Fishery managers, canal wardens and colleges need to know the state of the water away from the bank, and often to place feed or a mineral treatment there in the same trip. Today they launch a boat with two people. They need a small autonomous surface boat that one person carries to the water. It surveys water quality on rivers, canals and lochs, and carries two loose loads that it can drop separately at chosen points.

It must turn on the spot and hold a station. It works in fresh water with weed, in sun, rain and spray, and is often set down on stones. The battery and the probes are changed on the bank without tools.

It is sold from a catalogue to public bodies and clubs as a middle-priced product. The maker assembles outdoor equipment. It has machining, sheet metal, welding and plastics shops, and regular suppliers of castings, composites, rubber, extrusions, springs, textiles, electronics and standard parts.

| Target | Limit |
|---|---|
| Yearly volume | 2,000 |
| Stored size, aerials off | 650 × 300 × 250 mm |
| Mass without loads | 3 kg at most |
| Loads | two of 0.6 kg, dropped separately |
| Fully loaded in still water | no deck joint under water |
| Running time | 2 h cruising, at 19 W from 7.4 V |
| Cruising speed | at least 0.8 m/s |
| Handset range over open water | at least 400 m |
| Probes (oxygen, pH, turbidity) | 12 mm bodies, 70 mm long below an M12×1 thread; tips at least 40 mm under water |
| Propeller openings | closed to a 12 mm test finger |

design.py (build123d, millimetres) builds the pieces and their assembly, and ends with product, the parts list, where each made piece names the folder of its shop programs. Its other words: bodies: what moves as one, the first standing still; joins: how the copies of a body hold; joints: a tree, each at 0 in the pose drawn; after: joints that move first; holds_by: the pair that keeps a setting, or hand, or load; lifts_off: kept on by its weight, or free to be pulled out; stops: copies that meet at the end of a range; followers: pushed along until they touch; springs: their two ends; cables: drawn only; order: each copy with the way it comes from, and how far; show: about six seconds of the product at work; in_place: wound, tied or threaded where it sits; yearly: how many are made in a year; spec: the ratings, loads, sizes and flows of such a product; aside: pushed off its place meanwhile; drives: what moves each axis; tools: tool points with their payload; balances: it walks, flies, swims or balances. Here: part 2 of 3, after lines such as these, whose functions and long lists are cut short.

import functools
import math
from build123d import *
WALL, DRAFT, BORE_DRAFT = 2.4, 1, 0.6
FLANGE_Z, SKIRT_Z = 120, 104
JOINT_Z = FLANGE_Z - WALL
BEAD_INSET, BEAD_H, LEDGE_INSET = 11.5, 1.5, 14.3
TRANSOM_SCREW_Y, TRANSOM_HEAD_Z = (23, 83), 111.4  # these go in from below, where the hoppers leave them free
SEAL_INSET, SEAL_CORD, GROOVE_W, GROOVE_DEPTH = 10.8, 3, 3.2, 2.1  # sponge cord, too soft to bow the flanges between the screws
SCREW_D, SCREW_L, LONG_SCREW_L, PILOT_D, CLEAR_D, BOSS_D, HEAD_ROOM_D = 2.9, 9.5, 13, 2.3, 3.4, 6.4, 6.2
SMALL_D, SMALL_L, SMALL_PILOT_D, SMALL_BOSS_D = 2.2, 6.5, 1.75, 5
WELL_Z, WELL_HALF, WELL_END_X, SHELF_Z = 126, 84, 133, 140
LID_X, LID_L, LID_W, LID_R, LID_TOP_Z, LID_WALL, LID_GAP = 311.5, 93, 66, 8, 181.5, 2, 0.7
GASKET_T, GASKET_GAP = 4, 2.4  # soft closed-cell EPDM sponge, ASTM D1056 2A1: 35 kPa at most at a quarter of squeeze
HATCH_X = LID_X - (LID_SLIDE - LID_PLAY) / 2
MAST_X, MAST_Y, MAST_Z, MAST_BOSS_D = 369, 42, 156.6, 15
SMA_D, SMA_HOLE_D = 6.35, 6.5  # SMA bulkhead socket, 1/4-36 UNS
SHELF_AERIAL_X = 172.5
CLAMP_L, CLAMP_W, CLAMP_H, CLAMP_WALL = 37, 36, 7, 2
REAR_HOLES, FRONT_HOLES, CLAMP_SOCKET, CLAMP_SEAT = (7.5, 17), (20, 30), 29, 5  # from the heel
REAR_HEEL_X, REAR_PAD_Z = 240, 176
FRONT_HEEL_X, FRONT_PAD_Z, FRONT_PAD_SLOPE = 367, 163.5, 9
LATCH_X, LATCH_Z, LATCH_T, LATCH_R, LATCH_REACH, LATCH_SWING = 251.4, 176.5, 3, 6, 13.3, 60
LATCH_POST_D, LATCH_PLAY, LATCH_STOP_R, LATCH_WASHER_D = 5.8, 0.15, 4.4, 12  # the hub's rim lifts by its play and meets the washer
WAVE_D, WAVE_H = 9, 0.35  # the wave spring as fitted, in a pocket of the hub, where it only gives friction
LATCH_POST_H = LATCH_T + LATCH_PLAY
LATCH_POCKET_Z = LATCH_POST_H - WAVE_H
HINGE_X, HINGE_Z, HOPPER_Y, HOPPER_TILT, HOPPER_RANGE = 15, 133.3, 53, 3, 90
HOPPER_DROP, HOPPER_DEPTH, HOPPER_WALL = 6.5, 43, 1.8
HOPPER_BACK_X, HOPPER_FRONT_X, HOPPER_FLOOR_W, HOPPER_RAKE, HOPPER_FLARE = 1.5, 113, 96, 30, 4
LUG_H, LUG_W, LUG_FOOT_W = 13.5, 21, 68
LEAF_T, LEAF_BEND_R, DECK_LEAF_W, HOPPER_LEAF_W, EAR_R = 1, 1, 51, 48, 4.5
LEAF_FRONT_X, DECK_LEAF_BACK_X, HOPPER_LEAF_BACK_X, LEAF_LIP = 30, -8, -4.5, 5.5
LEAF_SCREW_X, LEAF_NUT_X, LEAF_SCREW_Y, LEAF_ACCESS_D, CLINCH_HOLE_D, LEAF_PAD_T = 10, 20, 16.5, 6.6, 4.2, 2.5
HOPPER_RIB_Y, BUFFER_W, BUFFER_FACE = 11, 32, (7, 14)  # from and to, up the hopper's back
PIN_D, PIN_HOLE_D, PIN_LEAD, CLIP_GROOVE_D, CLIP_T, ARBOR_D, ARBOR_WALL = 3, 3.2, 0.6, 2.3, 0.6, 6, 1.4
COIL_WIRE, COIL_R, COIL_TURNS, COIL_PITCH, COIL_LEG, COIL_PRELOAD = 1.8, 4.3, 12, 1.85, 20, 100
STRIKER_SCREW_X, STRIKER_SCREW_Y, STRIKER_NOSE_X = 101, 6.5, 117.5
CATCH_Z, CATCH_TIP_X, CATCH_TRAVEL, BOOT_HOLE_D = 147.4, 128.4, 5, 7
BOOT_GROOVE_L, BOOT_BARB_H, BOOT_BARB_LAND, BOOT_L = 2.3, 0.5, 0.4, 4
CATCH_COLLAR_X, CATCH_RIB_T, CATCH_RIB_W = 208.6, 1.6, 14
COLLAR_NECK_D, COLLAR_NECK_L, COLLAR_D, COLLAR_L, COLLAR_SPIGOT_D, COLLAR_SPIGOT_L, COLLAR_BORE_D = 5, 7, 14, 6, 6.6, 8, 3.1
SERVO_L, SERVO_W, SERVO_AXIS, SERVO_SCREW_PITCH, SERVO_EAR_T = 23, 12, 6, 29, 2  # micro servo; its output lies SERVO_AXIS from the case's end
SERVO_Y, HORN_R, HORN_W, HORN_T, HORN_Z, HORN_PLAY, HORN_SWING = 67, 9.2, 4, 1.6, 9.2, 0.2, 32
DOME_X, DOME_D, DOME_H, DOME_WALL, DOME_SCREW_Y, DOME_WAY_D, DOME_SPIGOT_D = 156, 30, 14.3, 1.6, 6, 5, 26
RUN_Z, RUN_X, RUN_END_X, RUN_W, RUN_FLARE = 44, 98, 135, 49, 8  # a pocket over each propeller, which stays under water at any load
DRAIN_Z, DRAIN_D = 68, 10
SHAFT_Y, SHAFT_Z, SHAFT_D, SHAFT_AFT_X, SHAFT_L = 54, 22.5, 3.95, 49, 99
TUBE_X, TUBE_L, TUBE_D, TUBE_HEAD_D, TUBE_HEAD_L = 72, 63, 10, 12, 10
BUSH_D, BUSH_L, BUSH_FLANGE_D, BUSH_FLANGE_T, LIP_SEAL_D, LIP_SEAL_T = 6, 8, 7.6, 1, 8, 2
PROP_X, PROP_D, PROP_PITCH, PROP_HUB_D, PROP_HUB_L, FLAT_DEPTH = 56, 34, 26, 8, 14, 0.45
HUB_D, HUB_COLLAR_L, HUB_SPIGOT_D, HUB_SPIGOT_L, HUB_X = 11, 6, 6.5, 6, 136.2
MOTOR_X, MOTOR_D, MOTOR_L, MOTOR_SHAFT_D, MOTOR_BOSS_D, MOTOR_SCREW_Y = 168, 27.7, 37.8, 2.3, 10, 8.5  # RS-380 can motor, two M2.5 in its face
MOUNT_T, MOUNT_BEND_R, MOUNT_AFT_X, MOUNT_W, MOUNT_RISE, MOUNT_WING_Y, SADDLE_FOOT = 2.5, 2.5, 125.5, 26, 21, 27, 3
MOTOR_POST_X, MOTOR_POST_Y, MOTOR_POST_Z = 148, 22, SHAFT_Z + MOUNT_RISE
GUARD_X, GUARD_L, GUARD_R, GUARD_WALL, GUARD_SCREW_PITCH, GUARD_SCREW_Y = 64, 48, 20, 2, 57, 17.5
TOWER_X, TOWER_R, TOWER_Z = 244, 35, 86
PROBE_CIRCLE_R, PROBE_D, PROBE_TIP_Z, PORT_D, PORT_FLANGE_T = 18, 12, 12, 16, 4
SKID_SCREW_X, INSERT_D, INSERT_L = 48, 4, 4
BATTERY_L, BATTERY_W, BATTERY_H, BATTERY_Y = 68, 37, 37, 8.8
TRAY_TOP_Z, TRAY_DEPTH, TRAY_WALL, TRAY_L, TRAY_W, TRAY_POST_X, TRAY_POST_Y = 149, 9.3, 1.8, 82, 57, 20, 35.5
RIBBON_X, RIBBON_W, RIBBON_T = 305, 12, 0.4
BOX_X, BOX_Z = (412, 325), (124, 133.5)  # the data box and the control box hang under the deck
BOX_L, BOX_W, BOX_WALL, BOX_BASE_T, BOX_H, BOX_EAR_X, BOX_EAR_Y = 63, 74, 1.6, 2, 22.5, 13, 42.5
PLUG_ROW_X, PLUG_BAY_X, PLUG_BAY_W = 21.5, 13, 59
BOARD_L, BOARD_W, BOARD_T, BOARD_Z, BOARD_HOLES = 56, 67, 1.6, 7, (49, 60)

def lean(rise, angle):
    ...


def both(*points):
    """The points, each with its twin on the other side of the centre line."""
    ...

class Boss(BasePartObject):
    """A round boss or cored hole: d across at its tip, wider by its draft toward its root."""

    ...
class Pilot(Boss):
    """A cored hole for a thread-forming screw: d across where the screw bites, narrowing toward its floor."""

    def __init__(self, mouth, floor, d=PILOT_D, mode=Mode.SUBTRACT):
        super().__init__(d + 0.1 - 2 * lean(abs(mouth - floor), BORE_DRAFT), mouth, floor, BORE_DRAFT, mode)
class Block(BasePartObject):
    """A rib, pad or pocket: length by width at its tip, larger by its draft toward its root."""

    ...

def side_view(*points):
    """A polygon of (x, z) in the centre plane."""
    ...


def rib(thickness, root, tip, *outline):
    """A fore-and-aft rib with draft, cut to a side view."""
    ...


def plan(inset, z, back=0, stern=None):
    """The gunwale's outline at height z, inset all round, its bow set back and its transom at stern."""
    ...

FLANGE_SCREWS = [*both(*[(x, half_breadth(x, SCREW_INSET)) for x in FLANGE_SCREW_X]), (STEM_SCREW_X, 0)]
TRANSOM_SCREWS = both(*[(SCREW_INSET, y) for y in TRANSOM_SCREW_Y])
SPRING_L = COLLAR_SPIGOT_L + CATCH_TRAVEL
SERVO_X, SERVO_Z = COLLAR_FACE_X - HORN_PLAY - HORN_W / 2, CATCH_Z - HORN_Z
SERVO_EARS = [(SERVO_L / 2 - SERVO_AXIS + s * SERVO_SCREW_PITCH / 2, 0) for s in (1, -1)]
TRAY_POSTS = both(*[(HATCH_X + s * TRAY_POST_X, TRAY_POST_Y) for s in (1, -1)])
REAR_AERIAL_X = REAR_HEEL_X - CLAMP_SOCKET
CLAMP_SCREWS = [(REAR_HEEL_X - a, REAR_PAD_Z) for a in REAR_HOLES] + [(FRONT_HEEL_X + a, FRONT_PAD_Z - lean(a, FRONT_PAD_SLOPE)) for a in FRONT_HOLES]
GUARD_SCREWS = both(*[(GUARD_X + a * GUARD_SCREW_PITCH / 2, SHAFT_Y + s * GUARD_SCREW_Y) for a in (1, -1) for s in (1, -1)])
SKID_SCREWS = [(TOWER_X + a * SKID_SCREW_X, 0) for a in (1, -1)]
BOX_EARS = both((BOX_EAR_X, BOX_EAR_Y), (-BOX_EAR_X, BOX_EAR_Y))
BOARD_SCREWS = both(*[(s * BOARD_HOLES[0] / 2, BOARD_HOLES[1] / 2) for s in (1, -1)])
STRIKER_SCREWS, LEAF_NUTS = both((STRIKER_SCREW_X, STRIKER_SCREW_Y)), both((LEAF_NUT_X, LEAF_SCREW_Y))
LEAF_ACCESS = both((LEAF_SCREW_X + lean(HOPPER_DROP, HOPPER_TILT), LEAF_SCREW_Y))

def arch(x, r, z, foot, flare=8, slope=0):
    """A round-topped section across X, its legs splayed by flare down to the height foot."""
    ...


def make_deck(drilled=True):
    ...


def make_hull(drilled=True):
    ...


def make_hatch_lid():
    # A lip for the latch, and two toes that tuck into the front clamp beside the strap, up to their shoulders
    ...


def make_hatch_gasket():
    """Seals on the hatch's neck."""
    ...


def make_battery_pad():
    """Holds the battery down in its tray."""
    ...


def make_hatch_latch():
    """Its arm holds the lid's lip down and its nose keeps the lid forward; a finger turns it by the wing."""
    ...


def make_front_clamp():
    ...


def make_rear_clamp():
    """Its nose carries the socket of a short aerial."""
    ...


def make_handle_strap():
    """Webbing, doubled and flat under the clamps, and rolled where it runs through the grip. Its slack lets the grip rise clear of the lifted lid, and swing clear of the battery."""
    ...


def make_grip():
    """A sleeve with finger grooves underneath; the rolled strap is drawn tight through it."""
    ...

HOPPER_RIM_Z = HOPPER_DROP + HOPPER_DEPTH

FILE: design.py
def hopper_section(z, inset):
    rise = z - HOPPER_DROP
    back = HOPPER_BACK_X - lean(rise, HOPPER_RAKE) + inset / math.cos(math.radians(HOPPER_RAKE))
    front, half = HOPPER_FRONT_X + lean(rise, HOPPER_FLARE) - inset, HOPPER_FLOOR_W / 2 + lean(rise, HOPPER_FLARE) - inset
    with BuildSketch(Plane.XY.offset(z)) as section:
        with Locations(((back + front) / 2, 0)):
            Rectangle(front - back, 2 * half)
        fillet(section.vertices().group_by(Axis.X)[-1], 8 + lean(rise, HOPPER_FLARE) - inset)
        fillet(section.vertices().group_by(Axis.X)[0], 3.5 - inset)
    return section.sketch.face()


def hopper_body(wall):
    with BuildPart() as body:
        loft([hopper_section(z, wall) for z in (HOPPER_DROP + wall, HOPPER_RIM_Z + LUG_H + 2 + wall)], ruled=True)
        fillet(body.edges().group_by(Axis.Z)[0], 2.6 - wall)
    return body.part


def hopper_rim():
    """All that lies above the rim, which sweeps up to a lug on the front wall."""
    top = HOPPER_RIM_Z + LUG_H
    with BuildPart() as lug:
        with BuildSketch(Plane.YZ.offset(HOPPER_FRONT_X - 10)):
            with BuildLine():
                for s in (1, -1):
                    Bezier((s * LUG_FOOT_W / 2, HOPPER_RIM_Z), (s * (LUG_W / 2 + 5), HOPPER_RIM_Z), (s * (LUG_W / 2 + 0.6), top - 2.5))
                    Polyline((s * (LUG_W / 2 + 0.6), top - 2.5), (s * (LUG_W / 2 - 1.5), top), (s * 1.6, top), (s * 1, top - 4), (0, top - 4))
                Polyline((LUG_FOOT_W / 2, HOPPER_RIM_Z), (0, HOPPER_RIM_Z - 5), (-LUG_FOOT_W / 2, HOPPER_RIM_Z))
            make_face()
        extrude(amount=60, dir=(1, 0, 0))
    with BuildPart() as above:
        with Locations((50, 0, HOPPER_RIM_Z)):
            Box(300, 220, 60, align=(Align.CENTER, Align.CENTER, Align.MIN))
        add(lug.part, mode=Mode.SUBTRACT)
    return above.part


@functools.cache
def make_hopper():
    # Two ribs on the floor lead the hinge's push and the blow of the buffer into the end walls
    floor = HOPPER_DROP + 1
    floor_rib = rib(1.1, floor - 1, floor + 19, (-20, floor), (-20, floor + 18), (LEAF_SCREW_X, floor + 18), (50, floor + 7), (125, floor + 4), (125, floor))
    with BuildPart() as ribs:
        with Locations(both((0, HOPPER_RIB_Y))):
            add(floor_rib)
        add(hopper_body(HOPPER_WALL / 2), mode=Mode.INTERSECT)
    with BuildPart() as hopper:
        add(hopper_body(0))
        # Band under the rim, and the rib that stiffens the lug
        loft([hopper_section(z, -0.5) for z in (HOPPER_RIM_Z - 5, HOPPER_RIM_Z + LUG_H + 1)], ruled=True)
        for z in (HOPPER_DROP + 6, HOPPER_RIM_Z + LUG_H - 5):
            with BuildSketch(Plane.XY.offset(z)):
                with Locations((HOPPER_FRONT_X + lean(z - HOPPER_DROP, HOPPER_FLARE), 0)):
                    Rectangle(2.6, 3 + 2 * lean(z, DRAFT))
        loft(ruled=True)
        add(hopper_body(HOPPER_WALL), mode=Mode.SUBTRACT)
        add(hopper_rim(), mode=Mode.SUBTRACT)
        add(ribs.part)
        # Bosses for the striker, and pegs and screw seats for the leaf
        with Locations([(x, y, HOPPER_DROP) for x, y in STRIKER_SCREWS]):
            Boss(BOSS_D - 0.4, 1, SCREW_L + 1.2)
            Pilot(-1, SCREW_L - 0.3)
        with Locations([(x, y, HOPPER_DROP) for x, y in LEAF_ACCESS]):
            Boss(LEAF_ACCESS_D - 0.7, 0.5, -LEAF_T, draft=10)
        with Locations([(x, y, HOPPER_DROP) for x, y in LEAF_NUTS]):
            Boss(BOSS_D + 1, 1, LEAF_PAD_T)
            Boss(CLEAR_D, LEAF_PAD_T + 1, -1, draft=0, mode=Mode.SUBTRACT)
    return hopper.part


def leaf_ear(back, drop):
    """The side of a hinge leaf whose base lies drop under the axis, from the end of its bend upward."""
    root = -drop + LEAF_T + LEAF_BEND_R
    with BuildSketch() as ear:
        with BuildLine():
            ends = []
            for x, side in ((back, 1), (LEAF_FRONT_X, -1)):
                z = -drop + (LEAF_LIP if side < 0 else LEAF_LIP - 1)
                a = math.atan2(z, x) - side * math.acos(EAR_R / math.hypot(x, z))
                ends.append((EAR_R * math.cos(a), EAR_R * math.sin(a)))
                Polyline((x, root), (x, z), ends[-1])
            ThreePointArc(ends[0], (-0.6 * EAR_R, 0.8 * EAR_R), ends[1])
            Line((back, root), (LEAF_FRONT_X, root))
        make_face()
        Circle(PIN_HOLE_D / 2, mode=Mode.SUBTRACT)
    return ear.sketch.face()


def hinge_leaf(width, back, drop, holes):
    """A channel of sheet, open upward, with the pin's holes on the Y axis."""
    outer = LEAF_T + LEAF_BEND_R
    with BuildPart() as leaf:
        with BuildSketch(Plane.YZ.offset(back)):
            with Locations((0, -drop + 5)):
                RectangleRounded(width, 10, outer)
                RectangleRounded(width - 2 * LEAF_T, 10 - 2 * LEAF_T, LEAF_BEND_R, mode=Mode.SUBTRACT)
            with Locations((0, -drop + outer + 5)):
                Rectangle(width + 2, 10, mode=Mode.SUBTRACT)
        extrude(amount=LEAF_FRONT_X - back)
        for side in (1, -1):
            extrude(Plane.XZ.offset(side * width / 2) * leaf_ear(back, drop), LEAF_T, dir=(0, side, 0))
        for places, d in holes:
            with Locations([(x, y, -drop) for x, y in places]):
                Cylinder(d / 2, 3 * LEAF_T, mode=Mode.SUBTRACT)
    return leaf.part


DECK_LEAF_DROP = HINGE_Z - WELL_Z
DECK_LEAF_HOLES = ((both((LEAF_SCREW_X, LEAF_SCREW_Y)), CLEAR_D),)
HOPPER_LEAF_HOLES = ((LEAF_ACCESS, LEAF_ACCESS_D), (LEAF_NUTS, CLINCH_HOLE_D))


def make_deck_leaf():
    return hinge_leaf(DECK_LEAF_W, DECK_LEAF_BACK_X, DECK_LEAF_DROP, DECK_LEAF_HOLES)


def make_hopper_leaf():
    return hinge_leaf(HOPPER_LEAF_W, HOPPER_LEAF_BACK_X, HOPPER_DROP, HOPPER_LEAF_HOLES)


def upright_back(up):
    """X and Z, from the hinge, of a point so far up the hopper's back when the hopper stands open."""
    rake = math.radians(HOPPER_RAKE)
    point = Vector(HOPPER_BACK_X - up * math.sin(rake), HOPPER_DROP + up * math.cos(rake)).rotate(Axis.Z, HOPPER_RANGE + HOPPER_TILT)
    return point.X, point.Y


# About the hinge: its face meets the open hopper's back, it stands on the stern flange, and its foot lies under the deck leaf's tail
BUFFER_OUTLINE = (*[upright_back(up) for up in BUFFER_FACE], (1.3 - HINGE_X, FLANGE_Z - HINGE_Z), (BEAD_INSET - 0.3 - HINGE_X, FLANGE_Z - HINGE_Z), (BEAD_INSET - 0.3 - HINGE_X, -DECK_LEAF_DROP), (DECK_LEAF_BACK_X - 0.5, -DECK_LEAF_DROP))


def make_hopper_buffer():
    """Takes the blow of the tipping hopper in 3 mm of squeeze, before the leaves meet."""
    with BuildPart() as buffer:
        with BuildSketch():
            Polygon(*BUFFER_OUTLINE, align=None)
        extrude(amount=BUFFER_W / 2, both=True)
    return buffer.part


CLIP_Y = DECK_LEAF_W / 2 + 0.3
HINGE_PIN_L, GROOVE_L = 57, CLIP_T + 0.05
ARBOR_L = HOPPER_LEAF_W - 2 * LEAF_T - 0.6


def make_hinge_pin():
    with BuildPart() as pin:
        Cylinder(PIN_D / 2, HINGE_PIN_L)
        chamfer(pin.edges().filter_by(GeomType.CIRCLE), PIN_LEAD)
        with BuildSketch(Plane.XZ):
            with Locations(both((PIN_D / 2, CLIP_Y + GROOVE_L / 2))):
                Rectangle(PIN_D - CLIP_GROOVE_D, GROOVE_L)
        revolve(axis=Axis.Z, mode=Mode.SUBTRACT)
    return pin.part


def make_spring_arbor():
    with BuildPart() as arbor:
        Cylinder(ARBOR_D / 2, ARBOR_L)
        Hole(ARBOR_D / 2 - ARBOR_WALL)
    return arbor.part


def leg_splay(gap):
    """Degrees by which a spring leg opens to reach a leaf that lies gap from the axis."""
    return math.degrees(math.asin((gap - COIL_WIRE / 2) / math.hypot(COIL_R, COIL_LEG)) - math.atan2(COIL_R, COIL_LEG))


LOWER_SPLAY, UPPER_SPLAY = leg_splay(DECK_LEAF_DROP - LEAF_T), leg_splay(HOPPER_DROP - LEAF_T) + HOPPER_TILT
COIL_WRAP = 360 * COIL_TURNS + 180 - LOWER_SPLAY - UPPER_SPLAY
COIL_L = COIL_PITCH * COIL_WRAP / 360
# The coil lies about Z; its first leg bears on the deck leaf, its second on the hopper leaf
LEG_TIPS = [Vector(COIL_LEG, -COIL_R, -COIL_L / 2).rotate(Axis.Z, -LOWER_SPLAY), Vector(COIL_LEG, COIL_R, COIL_L / 2).rotate(Axis.Z, UPPER_SPLAY)]


@functools.cache
def make_hopper_spring():
    with BuildPart() as spring:
        Cylinder(COIL_R + COIL_WIRE / 2, COIL_L + COIL_WIRE + 0.04)
        Hole(COIL_R - COIL_WIRE / 2)
        fillet(spring.edges().filter_by(GeomType.CIRCLE), 0.45 * COIL_WIRE)
        for tip, splay in zip(LEG_TIPS, (-LOWER_SPLAY, UPPER_SPLAY)):
            with BuildSketch(Plane(tip, z_dir=Vector(-1, 0, 0).rotate(Axis.Z, splay))):
                Circle(COIL_WIRE / 2)
            extrude(amount=COIL_LEG - 0.6)
    return spring.part


STRIKER_T = 2.4


def make_striker():
    """The catch pin bears on its top."""
    nose = STRIKER_NOSE_X - STRIKER_SCREW_X
    with BuildPart() as striker:
        with BuildSketch() as plate:
            Polygon((-4.5, -11), (5, -11), (nose, -3.5), (nose, 3.5), (5, 11), (-4.5, 11), align=None)
            fillet(plate.vertices().group_by(Axis.X)[0] + plate.vertices().group_by(Axis.X)[1], 3)
        extrude(amount=-STRIKER_T)
        with BuildPart() as fin:
            with Locations((nose / 2, 0)):
                Block(nose + 2, 3.3, 0, -8, draft=1.5)
            extrude(side_view((1, 0), (nose, 0), (nose, -8), (nose - 7, -8), (1, -1)), 5, both=True, mode=Mode.INTERSECT)
        extrude(side_view((nose + 0.5, -0.1), (nose + 0.5, -8.7), (nose - 5.5, -8.7)), 12, both=True, mode=Mode.SUBTRACT)
        with Locations(both((0, STRIKER_SCREW_Y))):
            Hole(CLEAR_D / 2)
    return striker.part


BASE = (Align.CENTER, Align.CENTER, Align.MIN)
COLLAR_BORE_L = COLLAR_NECK_L + COLLAR_L
CATCH_PIN_L = CATCH_COLLAR_X + COLLAR_BORE_L - CATCH_TIP_X


def make_catch_pin():
    with BuildPart() as pin:
        Cylinder(PIN_D / 2, CATCH_PIN_L, align=BASE)
        chamfer(pin.edges().filter_by(GeomType.CIRCLE), PIN_LEAD)
    return pin.part


def make_catch_collar():
    """The pin bottoms in it. The servo's horn pushes its face, the spring its back, and its two ends are the pin's stops."""
    with BuildPart() as collar:
        Cylinder(COLLAR_NECK_D / 2, COLLAR_NECK_L, align=BASE)
        with Locations((0, 0, COLLAR_NECK_L)):
            Cylinder(COLLAR_D / 2, COLLAR_L, align=BASE)
            Cylinder(COLLAR_SPIGOT_D / 2, COLLAR_L + COLLAR_SPIGOT_L, align=BASE)
        Cylinder(COLLAR_BORE_D / 2, COLLAR_BORE_L, align=BASE, mode=Mode.SUBTRACT)
        chamfer([*collar.edges().group_by(Axis.Z)[0], collar.edges().sort_by(Axis.Z)[-1]], 0.3)
        with Locations(Plane((0, 0, COLLAR_NECK_L + COLLAR_L / 2), z_dir=(0, -1, 0))):
            Cylinder(1.5, COLLAR_D, align=BASE, mode=Mode.SUBTRACT)
    return collar.part


DOME_NOSE_X = WELL_END_X + 0.3 - DOME_X


def dome_body(wall):
    with BuildPart() as body:
        with BuildSketch(Plane.XZ):
            with Locations((0, -1.5)):
                Ellipse(DOME_D / 2 - wall, DOME_H + 1.5 - wall)
            split(bisect_by=Plane.YZ)
            split(bisect_by=Plane.XZ.offset(1.2), keep=Keep.BOTTOM)
        revolve(axis=Axis.Z)
        rise = CATCH_Z - SHELF_Z
        loft([arch(DOME_NOSE_X + 0.25 + 1.4 * wall, 4.4 - wall, rise - 1, -0.8, slope=-2), arch(-5, 7 - wall, rise - 1.8, -0.8)], ruled=True)
    return body.part


@functools.cache
def make_catch_dome(drilled=True):
    """Its nose guides the catch pin's tip and takes the hopper spring's push; in front the pin passes free."""
    with BuildPart() as room:
        add(dome_body(DOME_WALL))
        with Locations(both((0, DOME_SCREW_Y))):
            Boss(BOSS_D - 0.8, DOME_H, -2, mode=Mode.SUBTRACT)
    with BuildPart() as dome:
        add(dome_body(0))
        split(bisect_by=Plane.XY)
        add(room.part, mode=Mode.SUBTRACT)
        with Locations(both((0, DOME_SCREW_Y))):
            Pilot(-1, SCREW_L + 1)
        if drilled:
            with Locations(Plane.YZ * Pos(0, CATCH_Z - SHELF_Z)):
                Cylinder(PIN_HOLE_D / 2, 2 * DOME_D, mode=Mode.SUBTRACT)
            with Locations(Plane.YZ.offset(DOME_D / 2) * Pos(0, CATCH_Z - SHELF_Z)):
                Cylinder(DOME_WAY_D / 2, DOME_D / 2, mode=Mode.SUBTRACT)
    return dome.part


def make_pin_seal():
    """A grommet whose lip wipes the catch pin; its barb snaps behind the cabin's wall, so that the pin can't drag it out"""
    r = BOOT_HOLE_D / 2 + 0.15
    barb = ((r, BOOT_GROOVE_L), (r + BOOT_BARB_H, BOOT_GROOVE_L), (r + BOOT_BARB_H, BOOT_GROOVE_L + BOOT_BARB_LAND), (r - 0.5, BOOT_L))
    with BuildPart() as seal:
        with BuildSketch(Plane.XZ):
            Polygon((PIN_D / 2 - 0.15, -1.4), (r + 0.9, -1.4), (r + 0.9, 0), (r, 0), *barb, (2.2, BOOT_L), (2.2, -0.7), (PIN_D / 2 - 0.15, -0.9), align=None)
        revolve(axis=Axis.Z)
    return seal.part


SPRING_D, SPRING_WIRE, SPRING_COILS, SPRING_FREE_L = 8, 0.5, 8, 28  # 2.4 N as fitted, which keeps the pin out when the bow strikes


def make_catch_spring():
    with BuildPart() as spring:
        Cylinder(SPRING_D / 2, SPRING_L, align=(Align.CENTER, Align.CENTER, Align.MIN))
        Hole(SPRING_D / 2 - SPRING_WIRE)
    return spring.part


# ---------------------------------------------------------------- drives

SEAL_ROOM = BUSH_FLANGE_T + LIP_SEAL_T + 0.2


def make_stern_tube():
    """Packed with grease between its two bushes."""
    with BuildPart() as tube:
        Cylinder(TUBE_D / 2, TUBE_L, align=BASE)
        with Locations((0, 0, TUBE_L - TUBE_HEAD_L)):
            Cylinder(TUBE_HEAD_D / 2, TUBE_HEAD_L, align=BASE)
        chamfer([tube.edges().sort_by(Axis.Z)[k] for k in (0, -1)], 0.3)
        with Locations((0, 0, TUBE_L)):
            CounterBoreHole(BUSH_D / 2, LIP_SEAL_D / 2, SEAL_ROOM)
        chamfer([e for e in tube.edges().filter_by(GeomType.CIRCLE) if e.radius < TUBE_D / 2 + 0.01 and (e.arc_center.Z > TUBE_L - 0.01 or abs(e.radius - BUSH_D / 2) < 0.01)], 0.3)
    return tube.part


BUSH_PRESS, BUSH_BORE_D = 0.02, 4


def make_shaft_bush():
    with BuildPart() as bush:
        Cylinder(BUSH_FLANGE_D / 2, BUSH_FLANGE_T, align=BASE)
        Cylinder((BUSH_D + BUSH_PRESS) / 2, BUSH_L, align=BASE)
        chamfer(bush.edges().sort_by(Axis.Z)[-1], 0.3)
        Hole(BUSH_BORE_D / 2)
    return bush.part


SHAFT_THREAD_L, PROP_SEAT_L, DRIVE_FLAT = PROP_X - SHAFT_AFT_X + 1, PROP_HUB_L / 2, (HUB_X - SHAFT_AFT_X, HUB_X - SHAFT_AFT_X + HUB_COLLAR_L)
TAIL_D, TAIL_L = 3, PROP_X - SHAFT_AFT_X + PROP_SEAT_L
# Flats for the propeller and for the coupling's set screw: from, to, and the diameter that they are cut in
SHAFT_FLATS = ((0, TAIL_L, TAIL_D), (*DRIVE_FLAT, SHAFT_D))


def make_propeller_shaft():
    with BuildPart() as shaft:
        Cylinder(TAIL_D / 2, TAIL_L, align=BASE)
        with Locations((0, 0, TAIL_L)):
            Cylinder(SHAFT_D / 2, SHAFT_L - TAIL_L, align=BASE)
        chamfer([shaft.edges().sort_by(Axis.Z)[k] for k in (0, -1)], 0.3)
        for z0, z1, d in SHAFT_FLATS:
            with Locations((0, d / 2 - FLAT_DEPTH, z0)):
                Box(SHAFT_D, 1, z1 - z0, align=(Align.CENTER, Align.MIN, Align.MIN), mode=Mode.SUBTRACT)
    return shaft.part


def coupling_hub(bore):
    """Its knurled spigot drives the rubber sleeve."""
    with BuildPart() as hub:
        Cylinder(HUB_D / 2, HUB_COLLAR_L, align=BASE)
        Cylinder(HUB_SPIGOT_D / 2, HUB_COLLAR_L + HUB_SPIGOT_L, align=BASE)
        chamfer([hub.edges().sort_by(Axis.Z)[k] for k in (0, -1)], 0.3)
        Hole(bore / 2)
        with Locations(Plane((0, 0, HUB_COLLAR_L / 2), z_dir=(0, 1, 0))):
            Cylinder(1.5, HUB_D, align=BASE, mode=Mode.SUBTRACT)
    return hub.part


SHAFT_HUB_BORE, MOTOR_HUB_BORE = 4, 2.35
SLEEVE_D, SLEEVE_WALL, SLEEVE_L = 10, 2, 16
MOTOR_HUB_X = HUB_X + 2 * HUB_COLLAR_L + SLEEVE_L + 0.4


def make_shaft_hub():
    return coupling_hub(SHAFT_HUB_BORE)


def make_motor_hub():
    return coupling_hub(MOTOR_HUB_BORE)


def make_coupling_sleeve():
    with BuildPart() as sleeve:
        Cylinder(SLEEVE_D / 2, SLEEVE_L, align=BASE)
        Hole(SLEEVE_D / 2 - SLEEVE_WALL)
    return sleeve.part


# Blade sections: radius, width seen along the shaft, thickness along the shaft
BLADE_ROWS = ((2.6, 5, 2.6), (5, 7.6, 2), (8, 10.6, 1.6), (11.5, 12.6, 1.4), (14.5, 11, 1.2), (PROP_D / 2 - 0.3, 5, 1.1))
BLADES, BLADE_EDGE, PROP_BORE_D = 3, 0.9, TAIL_D + 0.1
PROP_MOUTH_D, PROP_GATE_T = 3.2, 1  # a drilled mouth in the after end takes out the diaphragm through which the hub is filled
PROP_MOUTH_L = PROP_GATE_T + 0.2


def make_right_propeller(drilled=True):
    with BuildPart() as blade:
        for r, width, thickness in BLADE_ROWS:
            rise = width / 2 * PROP_PITCH / (2 * math.pi * r)
            with BuildSketch(Plane.YZ.offset(r)):
                with BuildLine():
                    for s in (1, -1):
                        Bezier((-width / 2, -rise + s * BLADE_EDGE / 2), (0, s * (thickness - BLADE_EDGE / 2)), (width / 2, rise + s * BLADE_EDGE / 2))
                        Line((s * width / 2, s * rise - BLADE_EDGE / 2), (s * width / 2, s * rise + BLADE_EDGE / 2))
                make_face()
        loft()
    with BuildPart() as prop:
        Boss(PROP_HUB_D - 0.4, PROP_HUB_L / 2, 0, draft=1.5)
        Boss(PROP_HUB_D - 0.4, PROP_HUB_L / 2, PROP_HUB_L, draft=1.5)
        with Locations((0, 0, PROP_HUB_L / 2)):
            with PolarLocations(0, BLADES):
                add(blade.part)
        # The bore has a flat, and a step that the nut draws against the shaft's shoulder
        with BuildSketch(Plane.XY.offset(PROP_SEAT_L)) as bore:
            Circle(PROP_BORE_D / 2)
            split(bisect_by=Plane.XZ.offset(FLAT_DEPTH - PROP_BORE_D / 2))
        extrude(bore.sketch, PROP_SEAT_L - (0 if drilled else PROP_GATE_T), dir=(0, 0, -1), mode=Mode.SUBTRACT)
        Boss(SHAFT_D + 0.1, PROP_HUB_L, PROP_SEAT_L, BORE_DRAFT, Mode.SUBTRACT)
        if drilled:
            add(turned((0, 0), (PROP_MOUTH_D / 2, 0), (PROP_MOUTH_D / 2, PROP_MOUTH_L), (0, PROP_MOUTH_L + lean(PROP_MOUTH_D / 2, 31))), mode=Mode.SUBTRACT)
    return prop.part


def make_left_propeller(drilled=True):
    with BuildPart() as prop:
        add(make_right_propeller(drilled))
        mirror(about=Plane.YZ, mode=Mode.REPLACE)
    return prop.part


# The motor mount's origin lies on the shaft, under the middle of its two screws
MOUNT_ENDS = (MOUNT_AFT_X - MOTOR_POST_X, MOTOR_X - MOTOR_POST_X)
MOUNT_KNEE, MOUNT_OUTER_R = MOUNT_RISE - MOUNT_BEND_R, MOUNT_BEND_R + MOUNT_T


def mount_web():
    """The flat between the bends, with a hole over the coupling's set screw."""
    aft, fore = MOUNT_ENDS[0] + MOUNT_OUTER_R, MOUNT_ENDS[1] - MOUNT_OUTER_R
    with BuildSketch() as web:
        with Locations(((aft + fore) / 2, 0)):
            Rectangle(fore - aft, MOUNT_W)
            RectangleRounded(fore - aft - 2 * MOUNT_T, 2 * MOUNT_WING_Y, 4)
        with Locations(both((0, MOTOR_POST_Y))):
            Circle(CLEAR_D / 2, mode=Mode.SUBTRACT)
        with Locations((HUB_X + HUB_COLLAR_L / 2 - MOTOR_POST_X, 0)):
            Circle(3, mode=Mode.SUBTRACT)
    return web.sketch.face()


def mount_saddle():
    """The after leg, seen along the shaft: it sits on the stern tube's head."""
    with BuildSketch() as leg:
        with Locations((0, SADDLE_FOOT)):
            Rectangle(MOUNT_W, MOUNT_KNEE - SADDLE_FOOT, align=(Align.CENTER, Align.MIN))
        Circle(TUBE_HEAD_D / 2, mode=Mode.SUBTRACT)
    return leg.sketch.face()


def mount_face():
    """The forward leg, which takes the motor's boss and its two screws."""
    with BuildSketch() as leg:
        Circle(MOUNT_W / 2)
        Rectangle(MOUNT_W, MOUNT_KNEE, align=(Align.CENTER, Align.MIN))
        Circle(MOTOR_BOSS_D / 2 + 0.1, mode=Mode.SUBTRACT)
        with GridLocations(2 * MOTOR_SCREW_Y, 0, 2, 1):
            Circle(1.45, mode=Mode.SUBTRACT)
    return leg.sketch.face()


def make_motor_mount():
    """Carries the motor clear of the hull, and leads its heat through the stern tube to the water; both seats take thermal paste."""
    length, middle = MOUNT_ENDS[1] - MOUNT_ENDS[0], sum(MOUNT_ENDS) / 2
    with BuildPart() as mount:
        with BuildSketch(Plane.XZ):
            with Locations((middle, 0)):
                RectangleRounded(length, 2 * (MOUNT_RISE + MOUNT_T), MOUNT_OUTER_R)
                RectangleRounded(length - 2 * MOUNT_T, 2 * MOUNT_RISE, MOUNT_BEND_R, mode=Mode.SUBTRACT)
                Rectangle(length + 2, 2 * MOUNT_KNEE, mode=Mode.SUBTRACT)
                Rectangle(length - 2 * MOUNT_OUTER_R, 4 * MOUNT_RISE, mode=Mode.SUBTRACT)
            split(bisect_by=Plane.XZ, keep=Keep.BOTTOM)
        extrude(amount=MOUNT_W / 2, both=True)
        extrude(Pos(Z=MOUNT_RISE) * mount_web(), MOUNT_T, dir=(0, 0, 1))
        extrude(Plane.YZ.offset(MOUNT_ENDS[0]) * mount_saddle(), MOUNT_T, dir=(1, 0, 0))
        extrude(Plane.YZ.offset(MOUNT_ENDS[1]) * mount_face(), MOUNT_T, dir=(-1, 0, 0))
    return mount.part


GUARD_TOP, GUARD_FLARE, GUARD_SLOTS, GUARD_SLOT_PITCH = RUN_Z - SHAFT_Z, 4, 4, 9
GRILLE_T, GRILLE_RAKE, GRILLE_PITCH = 3.4, 3, 9.4
GRILLE_FACE = Plane((GRILLE_T - GUARD_L / 2, 0, GUARD_TOP), z_dir=(1, 0, lean(1, GRILLE_RAKE)))
GUARD_MOUTH = Plane((GUARD_L / 2, 0, GUARD_TOP), z_dir=(-1, 0, lean(1, GRILLE_RAKE)))
GUARD_HALF, GUARD_EAR_W = 23.6, 9.6


def guard_trough(r):
    """A trough along X that is open upward, round about the shaft."""
    with BuildPart() as trough:
        extrude(Rot(180, 0, 0) * arch(-GUARD_L - 20, r, 0, -GUARD_TOP - 1, flare=GUARD_FLARE), 2 * GUARD_L + 40, dir=(1, 0, 0))
    return trough.part


def make_propeller_guard():
    ear_end, depth = GUARD_SCREW_PITCH / 2 + 4.5, 10
    gusset = rib(1.4, GUARD_TOP, GUARD_TOP - depth - 1, (GUARD_L / 2 - 1.5, GUARD_TOP), (GUARD_L / 2 - 1.5, GUARD_TOP - depth), (GUARD_L / 2, GUARD_TOP - depth), (ear_end - 2, GUARD_TOP - 2), (ear_end - 2, GUARD_TOP))
    with BuildPart() as room:
        add(guard_trough(GUARD_R))
        split(bisect_by=GRILLE_FACE)
        split(bisect_by=GUARD_MOUTH)
    with BuildPart() as guard:
        add(guard_trough(GUARD_R + GUARD_WALL))
        # Two runners along the bilge
        with Locations(both((0, 12.2))):
            Block(GUARD_L + 2, 2, -10, -GUARD_R - 0.2)
        with Locations((2, 0)):
            Block(GUARD_L + 2.5, 2 * GUARD_HALF + 8, GUARD_TOP, -GUARD_R - GUARD_WALL - 1, mode=Mode.INTERSECT)
        split(bisect_by=GUARD_MOUTH)
        # A flange astern and two ears ahead lie on the pocket's roof
        with Locations((-GUARD_SCREW_PITCH / 2 + 1.5, 0)):
            Block(12, 2 * GUARD_HALF, GUARD_TOP, GUARD_TOP - WALL, r=1.5)
        with Locations(both((GUARD_SCREW_PITCH / 2 - 1.5, GUARD_HALF - GUARD_EAR_W / 2))):
            Block(12, GUARD_EAR_W, GUARD_TOP, GUARD_TOP - WALL, r=1.5)
        with Locations(both((0, GUARD_HALF - 1.1))):
            add(gusset)
        add(room.part, mode=Mode.SUBTRACT)
        # Slots between the hoops and the three stringers
        with Locations((1.5, 0)):
            with GridLocations(GUARD_SLOT_PITCH, 0, GUARD_SLOTS, 1):
                with Locations(both((0, 6))):
                    Block(5.4, 9, -25, -10, mode=Mode.SUBTRACT)
                with Locations(both((0, 20.5))):
                    Block(5, 12, -25, GUARD_TOP - 6.5, r=1, mode=Mode.SUBTRACT)
        # The end wall is a grille of three bars, which keeps fingers out from astern
        with Locations((-GUARD_L / 2, 0)):
            with GridLocations(0, GRILLE_PITCH, 1, 4):
                Block(2 * (GRILLE_T + lean(GUARD_TOP + GUARD_R, GRILLE_RAKE)), GRILLE_PITCH - 3, -25, GUARD_TOP - 3, draft=BORE_DRAFT, mode=Mode.SUBTRACT)
        with Locations([(x - GUARD_X, y - SHAFT_Y) for x, y in GUARD_SCREWS if y > 0]):
            Hole(CLEAR_D / 2)
    return guard.part


# ---------------------------------------------------------------- probes, battery and boards

SKID_DEPTH, SKID_W, SKID_WALL = 32, 38, 2.4


def skid_trough(wall):
    """The probe guard's outline, hanging from the hull's bottom at z = 0."""
    with BuildPart() as trough:
        top, bottom = SKID_SCREW_X - 7.5 - 1.08 * wall, SKID_SCREW_X - 19.5 - 0.7 * wall
        with BuildSketch(Plane.XZ) as side:
            Polygon((-top, 0.5), (-bottom, wall - SKID_DEPTH), (bottom, wall - SKID_DEPTH), (top, 0.5), align=None)
            fillet(side.vertices().group_by(Axis.Y)[0], 8 - wall)
        extrude(amount=70, both=True)
    return trough.part


def make_probe_guard():
    """Comes off by two thumb screws, for cleaning, capping or changing the probes."""
    with BuildPart() as guard:
        add(skid_trough(0))
        with Locations((0, 0, -SKID_WALL / 2)):
            Box(2 * SKID_SCREW_X + 12, SKID_W + 4, SKID_WALL)
        Block(2 * SKID_SCREW_X + 9, SKID_W - 1.2, 0, -SKID_DEPTH - 1, r=3, mode=Mode.INTERSECT)
        add(skid_trough(SKID_WALL), mode=Mode.SUBTRACT)
        with GridLocations(0, 9, 1, 4):
            Block(2 * SKID_SCREW_X - 12, 5, -SKID_DEPTH - 1, -8, mode=Mode.SUBTRACT)
        with Locations([(x - TOWER_X, y) for x, y in SKID_SCREWS]):
            Hole(CLEAR_D / 2)
    return guard.part


TRAY_RIB_T = 1.2
TRAY_RIB_Y = BATTERY_Y - BATTERY_W / 2 - 0.5 - TRAY_RIB_T / 2
TRAY_BAY_Y = (TRAY_RIB_Y - TRAY_W / 2) / 2


def make_battery_tray():
    """The battery lies to port between ribs, the plug and the fuse in the bay beside it. Drips from the hatch drain aft, clear of the boxes."""
    floor = -TRAY_DEPTH
    with BuildPart() as tray:
        Block(TRAY_L + 2 * TRAY_WALL, TRAY_W + 2 * TRAY_WALL, 0, floor - TRAY_WALL, r=1 + TRAY_WALL)
        with Locations([(x - HATCH_X, y - math.copysign(1.5, y)) for x, y in TRAY_POSTS]):
            Block(9, 12, 0, -2, r=3)
        Block(TRAY_L, TRAY_W, 1, floor, r=1, mode=Mode.SUBTRACT)
        with Locations([(s * 22, TRAY_RIB_Y) for s in (1, -1)]):
            Block(18, TRAY_RIB_T, floor - 0.5, -1)
        with Locations([(s * (BATTERY_L / 2 + 0.5 + TRAY_RIB_T / 2), BATTERY_Y) for s in (1, -1)]):
            Block(TRAY_RIB_T, 22, floor - 0.5, -1)
        # The ribbon's channel under the battery
        with Locations((RIBBON_X - HATCH_X, BATTERY_Y)):
            Block(RIBBON_W + 1, TRAY_W - 2 * BATTERY_Y, floor + 0.01, floor - RIBBON_T, mode=Mode.SUBTRACT)
        with Locations([(x - HATCH_X, y) for x, y in TRAY_POSTS] + [(3 - TRAY_L / 2, BATTERY_Y)]):
            Hole(CLEAR_D / 2)
    return tray.part


def box_ears():
    return [(x, y - math.copysign(2, y)) for x, y in BOX_EARS]

def make_box_base():
    """It hangs upside down, a shut roof over the board."""
    inner_l, inner_w = BOX_L - 2 * BOX_WALL - 0.4, BOX_W - 2 * BOX_WALL - 0.4
    with BuildPart() as base:
        with BuildSketch():
            RectangleRounded(BOX_L, BOX_W, 3.5)
            with Locations(box_ears()):
                RectangleRounded(9, 12.4, 3.5)
            with Locations(BOX_EARS):
                Circle(CLEAR_D / 2, mode=Mode.SUBTRACT)
        extrude(amount=BOX_BASE_T)
        Block(inner_l - 0.1, inner_w - 0.1, BOX_BASE_T - 0.5, BOX_BASE_T + 2.5, r=1.8)
        Block(inner_l - 2.6, inner_w - 2.6, BOX_BASE_T + 3, BOX_BASE_T, r=0.8, mode=Mode.SUBTRACT)
        with Locations(BOARD_SCREWS):
            Boss(SMALL_BOSS_D, 1, BOARD_Z)
            Pilot(BOARD_Z + 1, 1.3, SMALL_PILOT_D)
    return base.part


def box_cover_body(wall):
    with BuildPart() as body:
        shrink = 2 * lean(BOX_H - BOX_BASE_T - wall, DRAFT) + 2 * wall
        Block(BOX_L - shrink, BOX_W - shrink, BOX_BASE_T, BOX_H - wall, r=3.1 - wall)
        fillet(body.edges().group_by(Axis.Z)[-1], 2.4 - wall)
    return body.part


def plug_bays():
    with BuildPart() as bays:
        with GridLocations(2 * PLUG_BAY_X + 20, 0, 2, 1):
            Block(20, PLUG_BAY_W, BOX_BASE_T - 1, BOX_H + 0.5, r=2, draft=3)
    return bays.part


def make_box_cover():
    """Open at both ends down to its rim, so that it goes on over the leads and fingers reach every plug."""
    with BuildPart() as cover:
        add(box_cover_body(0))
        with Locations(box_ears()):
            Block(8.9, 12.3, BOX_BASE_T, 2 * BOX_BASE_T, r=3.5)
        add([box_cover_body(BOX_WALL), plug_bays()], mode=Mode.SUBTRACT)
        with Locations(BOX_EARS):
            Hole(CLEAR_D / 2)
    return cover.part


BOARD_CORNER_R, BOARD_HOLE_D = 2, 2.7


# Plugs stand in two rows in the cover's bays: (row, y) on the board, whose +y is to starboard. Two coaxial leads go on to the radios' own sockets
CONTROL_PLUGS = {"port motor": (-1, -21), "starboard motor": (-1, 21), "port catch": (-1, -11), "starboard catch": (-1, 11), "link": (-1, 0), "battery": (1, 22), "switch": (1, 12.8), "lamps": (1, 0.5), "charge": (1, -13.8)}
DATA_PLUGS = {"probe 1": (-1, 0), "probe 2": (-1, 13), "probe 3": (-1, -13), "link": (1, 0), "gps": (1, -14), "telemetry": (-1, -23)}
CONTROL_RADIO, DATA_RADIO, RADIO_SOCKET, RADIO_H = (4.5, -5), (-3.5, 18), (6.4, -5.9), 3.2


def bare_board():
    with BuildPart() as board:
        with BuildSketch():
            RectangleRounded(BOARD_L, BOARD_W, BOARD_CORNER_R)
            with Locations(BOARD_SCREWS):
                Circle(BOARD_HOLE_D / 2, mode=Mode.SUBTRACT)
        extrude(amount=BOARD_T)
    return board.part


def make_control_board():
    return bare_board()


def make_data_board():
    return bare_board()


# ---------------------------------------------------------------- bought parts


def turned(*outline):
    """A round part from its outline of (radius, z)."""
    with BuildPart() as part:
        with BuildSketch(Plane.XZ):
            Polygon(*outline, align=None)
        revolve(axis=Axis.Z)
    return part.part


def ring(bore, outside, thickness):
    return turned((bore / 2, 0), (outside / 2, 0), (outside / 2, thickness), (bore / 2, thickness))


def hexagon(across_flats, bore, height):
    with BuildPart() as nut:
        with BuildSketch():
            RegularPolygon(across_flats / 2, 6, major_radius=False)
            if bore:
                Circle(bore / 2, mode=Mode.SUBTRACT)
        extrude(amount=height)
    return nut.part


def pan_screw(d, length, head_d, head_h, point):
    with BuildPart() as screw:
        add(turned((0, -length), (0.1 * d if point > d / 2 else 0.38 * d, -length), (d / 2, point - length), (d / 2, 0), (head_d / 2, 0), (head_d / 2, 0.58 * head_h), (0.33 * head_d, head_h), (0, head_h)))
        with Locations((0, 0, head_h)):
            Box(0.52 * head_d, 0.12 * head_d, head_h, mode=Mode.SUBTRACT)
            Box(0.12 * head_d, 0.52 * head_d, head_h, mode=Mode.SUBTRACT)
    return screw.part


def make_screw():
    return pan_screw(SCREW_D, SCREW_L, 5.5, 2.4, 2.3)


def make_long_screw():
    return pan_screw(SCREW_D, LONG_SCREW_L, 5.5, 2.4, 2.3)


def make_board_screw():
    return pan_screw(SMALL_D, SMALL_L, 4.2, 1.8, 1.75)


def make_leaf_screw():
    return pan_screw(3, 6, 5.6, 2.4, 0.36)


def make_motor_screw():
    return pan_screw(2.5, 5, 5, 2.1, 0.3)


def make_thumb_screw():
    return turned((0, -6), (1.2, -6), (1.5, -5.7), (1.5, 0), (3, 0), (3, 5), (6, 5), (6, 7.5), (0, 7.5))


def make_insert():
    return turned((1.5, -INSERT_L), (INSERT_D / 2, -INSERT_L), (INSERT_D / 2, 0), (1.5, 0))


def make_clinch_nut():
    return turned((1.5, -0.9), (CLINCH_HOLE_D / 2, -0.9), (CLINCH_HOLE_D / 2, 0), (3.15, 0), (3.15, 1.5), (1.5, 1.5))


SET_SCREW_L = 4


def make_set_screw():
    with BuildPart() as screw:
        add(turned((0, -SET_SCREW_L), (1.15, -SET_SCREW_L), (1.5, 0.36 - SET_SCREW_L), (1.5, 0), (0, 0)))
        with BuildSketch():
            RegularPolygon(0.75, 6, major_radius=False)
        extrude(amount=-1.5, mode=Mode.SUBTRACT)
    return screw.part


def make_lock_nut():
    with BuildPart() as nut:
        add(hexagon(5.5, 3, 2.4))
        add(turned((1.5, 2.4), (2.6, 2.4), (2.2, 4), (1.5, 4)))
    return nut.part


def e_clip(groove, outside, thickness):
    with BuildPart() as clip:
        with BuildSketch():
            Circle(outside / 2)
            Circle(groove / 2, mode=Mode.SUBTRACT)
            Polygon((0, -0.41 * groove), (outside / 2, -0.55 * groove), (outside / 2, 0.55 * groove), (0, 0.41 * groove), align=None, mode=Mode.SUBTRACT)
        extrude(amount=thickness)
    return clip.part


def led(d, height):
    with BuildPart() as lamp:
        Cylinder(d / 2 + 0.4, 1, align=BASE)
        Cylinder(d / 2, height, align=BASE)
        fillet(lamp.edges().sort_by(Axis.Z)[-1], d / 2 - 0.15)
        Box(3, 0.5, 4, align=(Align.CENTER, Align.CENTER, Align.MAX))
    return lamp.part


def make_flange_seal():
    with BuildPart() as seal:
        path = plan(SEAL_INSET, JOINT_Z - GROOVE_DEPTH + SEAL_CORD / 2).outer_wire()
        with BuildSketch(Plane(path @ 0, z_dir=path % 0)):
            Circle(SEAL_CORD / 2)
        sweep(path=path)
    return seal.part


def make_motor():
    """Can, magnets and end bell; the front face is z = 0 and the shaft points to -z."""
    r, shaft = MOTOR_D / 2, MOTOR_SHAFT_D / 2 + 0.02
    with BuildPart() as motor:
        add(turned((shaft, -2.5), (MOTOR_BOSS_D / 2, -2.5), (MOTOR_BOSS_D / 2, 0), (r - 0.8, 0), (r, 0.8), (r, MOTOR_L), (5, MOTOR_L), (5, MOTOR_L + 2), (shaft, MOTOR_L + 2), (shaft, MOTOR_L - 3), (r - 1, MOTOR_L - 3), (r - 1, 27), (9.3, 27), (9.3, 4), (r - 1, 4), (r - 1, 2), (4, 2), (4, 1), (shaft, 1)))
        with GridLocations(2 * MOTOR_SCREW_Y, 0, 2, 1):
            Cylinder(1.25, 3, align=BASE, mode=Mode.SUBTRACT)
        with Locations((10, 0, MOTOR_L), (-10, 0, MOTOR_L)):
            Box(0.5, 3, 5, align=BASE)
    return motor.part


def make_motor_rotor():
    shaft = MOTOR_SHAFT_D / 2
    return turned((0, -14), (shaft, -14), (shaft, 1.1), (2.5, 1.1), (2.5, 5), (9, 5), (9, 26), (3, 26), (3, MOTOR_L - 3.1), (shaft, MOTOR_L - 3.1), (shaft, MOTOR_L + 2.5), (0, MOTOR_L + 2.5))


SPLINE_D, SERVO_TOP, SERVO_DEPTH = 4.8, 6.8, 19


def make_servo():
    """Its output lies on Z, and its ears bear at z = 0."""
    with BuildPart() as servo:
        with Locations((SERVO_L / 2 - SERVO_AXIS, 0, -SERVO_DEPTH)):
            Box(SERVO_L, SERVO_W, SERVO_DEPTH + 4, align=BASE)
        with Locations((SERVO_L / 2 - SERVO_AXIS, 0, -SERVO_EAR_T)):
            Box(SERVO_SCREW_PITCH + 4.4, SERVO_W, SERVO_EAR_T, align=BASE)
        Cylinder(SERVO_W / 2 - 0.3, SERVO_TOP, align=BASE)
        Cylinder(SPLINE_D / 2 + 0.03, SERVO_TOP, align=BASE, mode=Mode.SUBTRACT)
        with Locations(SERVO_EARS):
            Hole(1.2)
    return servo.part


def make_servo_horn():
    """The output shaft with its arm, which points along +X."""
    with BuildPart() as horn:
        add(turned((0, 0.05), (SPLINE_D / 2, 0.05), (SPLINE_D / 2, SERVO_TOP + 0.1), (3.5, SERVO_TOP + 0.1), (3.5, HORN_Z + HORN_T / 2), (2, HORN_Z + HORN_T / 2), (1.6, HORN_Z + HORN_T / 2 + 1.2), (0, HORN_Z + HORN_T / 2 + 1.2)))
        with BuildSketch(Plane.XY.offset(HORN_Z)):
            SlotCenterPoint((HORN_R / 2, 0), (HORN_R, 0), HORN_W)
        extrude(amount=HORN_T / 2, both=True)
    return horn.part


# The after aerial's socket also passes through the rear clamp, so its barrel is longer
SOCKET_L, SOCKET_NUT_T, AERIAL_BORE = 15, 1.6, 7.5
LONG_SOCKET_L = SOCKET_L + CLAMP_H


def aerial_socket(barrel):
    with BuildPart() as socket:
        add(turned((0, -9), (1.5, -9), (1.5, -2), (SMA_D / 2, -2), (SMA_D / 2, barrel), (0, barrel)))
        with Locations((0, 0, -2)):
            add(hexagon(8, 0, 2))
    return socket.part


def whip(*rows):
    """An aerial's sheath from rows of (diameter, height), with a round tip."""
    with BuildPart() as sheath:
        add(turned((0, rows[0][1]), *[(d / 2, z) for d, z in rows], (0, rows[-1][1])))
        fillet(sheath.edges().sort_by(Axis.Z)[-1], 0.4 * rows[-1][0])
    return sheath.part


def screw_on(sheath):
    with BuildPart() as aerial:
        add(sheath)
        Cylinder(SMA_D / 2, AERIAL_BORE, align=BASE, mode=Mode.SUBTRACT)
    return aerial.part


MAST_KNUCKLE_Z, MAST_LEAN = 17, 5.2


def make_mast_aerial():
    with BuildPart() as aerial:
        add(turned((0, 0), (5.5, 0), (6.2, 0.7), (6.2, 9.5), (5.2, 10.5), (5.2, MAST_KNUCKLE_Z + 1), (0, MAST_KNUCKLE_Z + 1)))
        with Locations(Location((0, 0, MAST_KNUCKLE_Z), (0, MAST_LEAN, 0))):
            add(whip((11.5, -3), (12.8, -2), (12.8, 12), (12, 12.4), (12.8, 12.8), (12.4, 70), (11.4, 96), (9, 116), (6.8, 134), (6, 172), (6.4, 173), (6.4, 181)))
    return screw_on(aerial.part)


def make_shelf_aerial():
    return screw_on(whip((9, 0), (9.8, 0.5), (9.8, 21), (9, 21.5), (9.8, 22), (9.4, 45), (8.2, 60), (7.8, 106)))


def make_clamp_aerial():
    return screw_on(whip((8, 0), (8.8, 0.5), (8.8, 12), (8.4, 13), (7.8, 74)))


SWITCH_PIVOT_Z, SWITCH_THROW = 4, 24


SWITCH_LEVER = Location((0, 0, SWITCH_PIVOT_Z), (0, SWITCH_THROW / 2, 0))


def make_power_switch():
    """Body, 6 mm bushing and lever; z = 0 is the deck's top."""
    with BuildPart() as switch:
        add(turned((0, -11), (3, -11), (3, -WALL - 1.6), (4.5, -WALL - 1.6), (4.5, -WALL), (3, -WALL), (3, 5), (0, 5)))
        with Locations((0, 0, -15)):
            Box(13, 8, 10)
        with Locations((4, 0, -22), (-4, 0, -22)):
            Box(0.8, 2.5, 4)
        with Locations(SWITCH_LEVER):
            add(whip((2.2, 0), (2.2, 10)))
    return switch.part


def make_switch_boot():
    """A rubber boot bonded to its own panel nut."""
    with BuildPart() as boot:
        add(hexagon(10, 0, 3.5))
        add(turned((0, 3), (4.8, 3), (4.6, 6.5), (3, 8.5), (0, 8.5)))
        with Locations(SWITCH_LEVER):
            add(whip((5.4, 2), (4.6, 14.5)))
            add(whip((2.3, 0), (2.3, 10.1)), mode=Mode.SUBTRACT)
        Cylinder(3, 6.1, align=BASE, mode=Mode.SUBTRACT)
    return boot.part


def make_breather():
    with BuildPart() as vent:
        add(hexagon(10, 0, 3))
        add(turned((0, -7), (3, -7), (3, 2), (4.5, 2), (4.5, 5), (3.5, 6), (0, 6)))
        Boss(2.5, -8, 4.5, draft=0, mode=Mode.SUBTRACT)
    return vent.part


DRAIN_THREAD_D, DRAIN_FLANGE_T, DRAIN_GLAND = 8, 2.5, (11.8, 1.15)


def make_drain_socket():
    r, floor = DRAIN_GLAND[0] / 2, DRAIN_FLANGE_T - DRAIN_GLAND[1]
    return turned((DRAIN_THREAD_D / 2, -6), (DRAIN_D / 2, -6), (DRAIN_D / 2, 0), (7.5, 0), (7.5, DRAIN_FLANGE_T), (r, DRAIN_FLANGE_T), (r, floor), (DRAIN_THREAD_D / 2, floor))


def make_drain_plug():
    return turned((0, -8), (3.5, -8), (DRAIN_THREAD_D / 2, -7.5), (DRAIN_THREAD_D / 2, 0), (7, 0), (7, 5), (6, 6), (0, 6))


def o_ring(bore, cord):
    with BuildPart() as seal:
        Torus((bore + cord) / 2, cord / 2)
    return seal.part


PORT_L, PORT_NUT_T, PORT_AF, PROBE_THREAD_L = 12, 4, 20, 8
PROBE_L = TOWER_Z - PORT_FLANGE_T - PROBE_TIP_Z


def make_probe_port():
    """A potted bulkhead socket with sprung contacts; z = 0 bears on the well's roof, and the probe screws in from below."""
    with BuildPart() as port:
        with Locations((0, 0, -PORT_FLANGE_T)):
            add(hexagon(PORT_AF, 0, PORT_FLANGE_T))
        Cylinder(PORT_D / 2, PORT_L, align=BASE)
        with Locations((0, 0, -PORT_FLANGE_T)):
            Cylinder(PROBE_D / 2, PROBE_THREAD_L + 1, align=BASE, mode=Mode.SUBTRACT)
    return port.part


def probe(*tip):
    """A 12 mm probe with its transmitter in the head, which ends in a thread and ring contacts; z = 0 is its wet end."""
    return turned((0, tip[0][1]), *tip, (PROBE_D / 2, 14), (PROBE_D / 2, PROBE_L - 18), (8, PROBE_L - 16), (8, PROBE_L), (PROBE_D / 2, PROBE_L), (PROBE_D / 2, PROBE_L + PROBE_THREAD_L), (0, PROBE_L + PROBE_THREAD_L))


def make_oxygen_probe():
    return probe((4, 0), (5.6, 1), (5.6, 14))


def make_ph_probe():
    return probe((1.5, 0), (3.2, 1.4), (3.8, 3.6), (3.2, 6), (2.2, 7.5), (2.2, 10), (PROBE_D / 2, 10))


def make_turbidity_probe():
    with BuildPart() as sensor:
        add(probe((5.5, 0), (PROBE_D / 2, 0.5)))
        Box(PROBE_D + 1, 5, 9, align=BASE, mode=Mode.SUBTRACT)
    return sensor.part


def make_battery():
    """Four 18650 cells, two by two, in shrink sleeve."""
    with BuildPart() as pack:
        Box(BATTERY_L, BATTERY_W, BATTERY_H, align=BASE)
        fillet(pack.edges().filter_by(Axis.X), 9)
    return pack.part


def casing(length, width, height):
    with BuildPart() as case:
        Box(length, width, height, align=BASE)
        chamfer(case.edges().filter_by(Axis.Z), 1)
    return case.part


def make_battery_ribbon():
    """Stuck to the tray's port wall, it passes under the battery and ends in a tab in the bay; z = 0 is the tray's floor."""
    wall, side, under = TRAY_W / 2 - RIBBON_T / 2, BATTERY_Y - BATTERY_W / 2 - RIBBON_T, -RIBBON_T / 2
    with BuildPart() as ribbon:
        with BuildSketch(Plane.YZ):
            with BuildLine():
                FilletPolyline((wall, TRAY_DEPTH), (wall, under), (side, under), (side, BATTERY_H - 3), (side - 10, BATTERY_H - 3), (side - 10, BATTERY_H - 16), radius=2)
            trace(line_width=RIBBON_T)
        extrude(amount=RIBBON_W / 2, both=True)
    return ribbon.part


FUSE_X, FUSE_SIZE, PLUG_X, PLUG_SIZE = 329, (30, 12, 33), 287, (22, 10.2, 5.2)


def make_fuse_holder():
    """Its cap pulls off upward, under the hatch."""
    length, width, height = FUSE_SIZE
    with BuildPart() as holder:
        add(casing(length, width - 2, 10))
        add(casing(length - 8, width, height))
    return holder.part


def make_gps_module():
    with BuildPart() as module:
        Box(24, 21, 3, align=BASE)
        Box(20, 18, 7, align=BASE)
    return module.part


# ---------------------------------------------------------------- assembly; of each pair, the first copy is to port

SIDES = (1, -1)
FLIP, FORWARD, AFT, ATHWART = Rot(180, 0, 0), Plane.YZ.location, Plane.YZ.location * Rot(0, 180, 0), Plane.XZ.location
HINGES = [Pos(HINGE_X, s * HOPPER_Y, HINGE_Z) for s in SIDES]
HOPPERS = [hinge * Rot(0, -HOPPER_TILT, 0) for hinge in HINGES]
BOXES = [Pos(x, 0, z) * FLIP for x, z in zip(BOX_X, BOX_Z)]
SERVOS = [Pos(SERVO_X, s * SERVO_Y, SERVO_Z) for s in SIDES]
SOCKETS = [(MAST_X, -MAST_Y, MAST_Z), (SHELF_AERIAL_X, 0, SHELF_Z), (REAR_AERIAL_X, 0, REAR_PAD_Z)]
SOCKET_NUTS = [*SOCKETS[:2], (REAR_AERIAL_X, 0, REAR_PAD_Z + CLAMP_H)]
TRAY_FLOOR_Z = TRAY_TOP_Z - TRAY_DEPTH
AERIAL_RISE = SOCKET_L - WALL - AERIAL_BORE  # the aerial tightens on the socket's face


def on_shafts(x, way=FORWARD, up=0):
    return [Pos(x, s * SHAFT_Y, SHAFT_Z + up) * way for s in SIDES]


def on_catches(x):
    return [Pos(x, s * HOPPER_Y, CATCH_Z) * FORWARD for s in SIDES]


def copies(part, places):
    return [(place if isinstance(place, Location) else Pos(place)) * part for place in places]


if __name__ == "__main__":
    screw, long_screw, set_screw, thrust_washer = make_screw(), make_long_screw(), make_set_screw(), ring(4.3, 9, 0.8)
    assembly = Compound(children=[
        Pos() * make_hull(),  # Hull-1
        Pos() * make_deck(),  # Deck-1
        Pos() * make_flange_seal(),  # Flange seal-1
        *copies(screw, [(x, y, FLANGE_Z) for x, y in FLANGE_SCREWS]),  # Flange screw
        *copies(long_screw, [Pos(x, y, TRANSOM_HEAD_Z) * FLIP for x, y in TRANSOM_SCREWS]),  # Transom screw
        Pos() * make_hatch_lid(),  # Hatch lid-1
        Pos(LID_X, 0, LID_TOP_Z - LID_WALL - GASKET_T) * make_hatch_gasket(),  # Hatch gasket-1
        Pos(HATCH_X, BATTERY_Y, LID_TOP_Z - LID_WALL - GASKET_T) * make_battery_pad(),  # Battery pad-1
        Pos(LATCH_X, 0, LATCH_Z) * make_hatch_latch(),  # Hatch latch-1
        Pos(LATCH_X, 0, LATCH_Z + LATCH_POCKET_Z - 0.1) * ring(6.1, WAVE_D, WAVE_H + 0.2),  # Latch wave washer-1
        Pos(LATCH_X, 0, LATCH_Z + LATCH_POST_H) * ring(3.2, LATCH_WASHER_D, 1),  # Latch washer-1
        Pos(LATCH_X, 0, LATCH_Z + LATCH_POST_H + 1) * screw,  # Latch screw-1
        Pos() * make_handle_strap(),  # Handle strap-1
        Pos() * make_grip(),  # Grip-1
        Pos(FRONT_HEEL_X, 0, FRONT_PAD_Z) * make_front_clamp(),  # Front clamp-1
        Location((REAR_HEEL_X, 0, REAR_PAD_Z), (0, 0, 180)) * make_rear_clamp(),  # Rear clamp-1
        *copies(long_screw, [(x, 0, z + CLAMP_SEAT) for x, z in CLAMP_SCREWS]),  # Handle screw
        *copies(aerial_socket(SOCKET_L), [(x, y, z - WALL) for x, y, z in SOCKETS[:2]]),  # Aerial socket
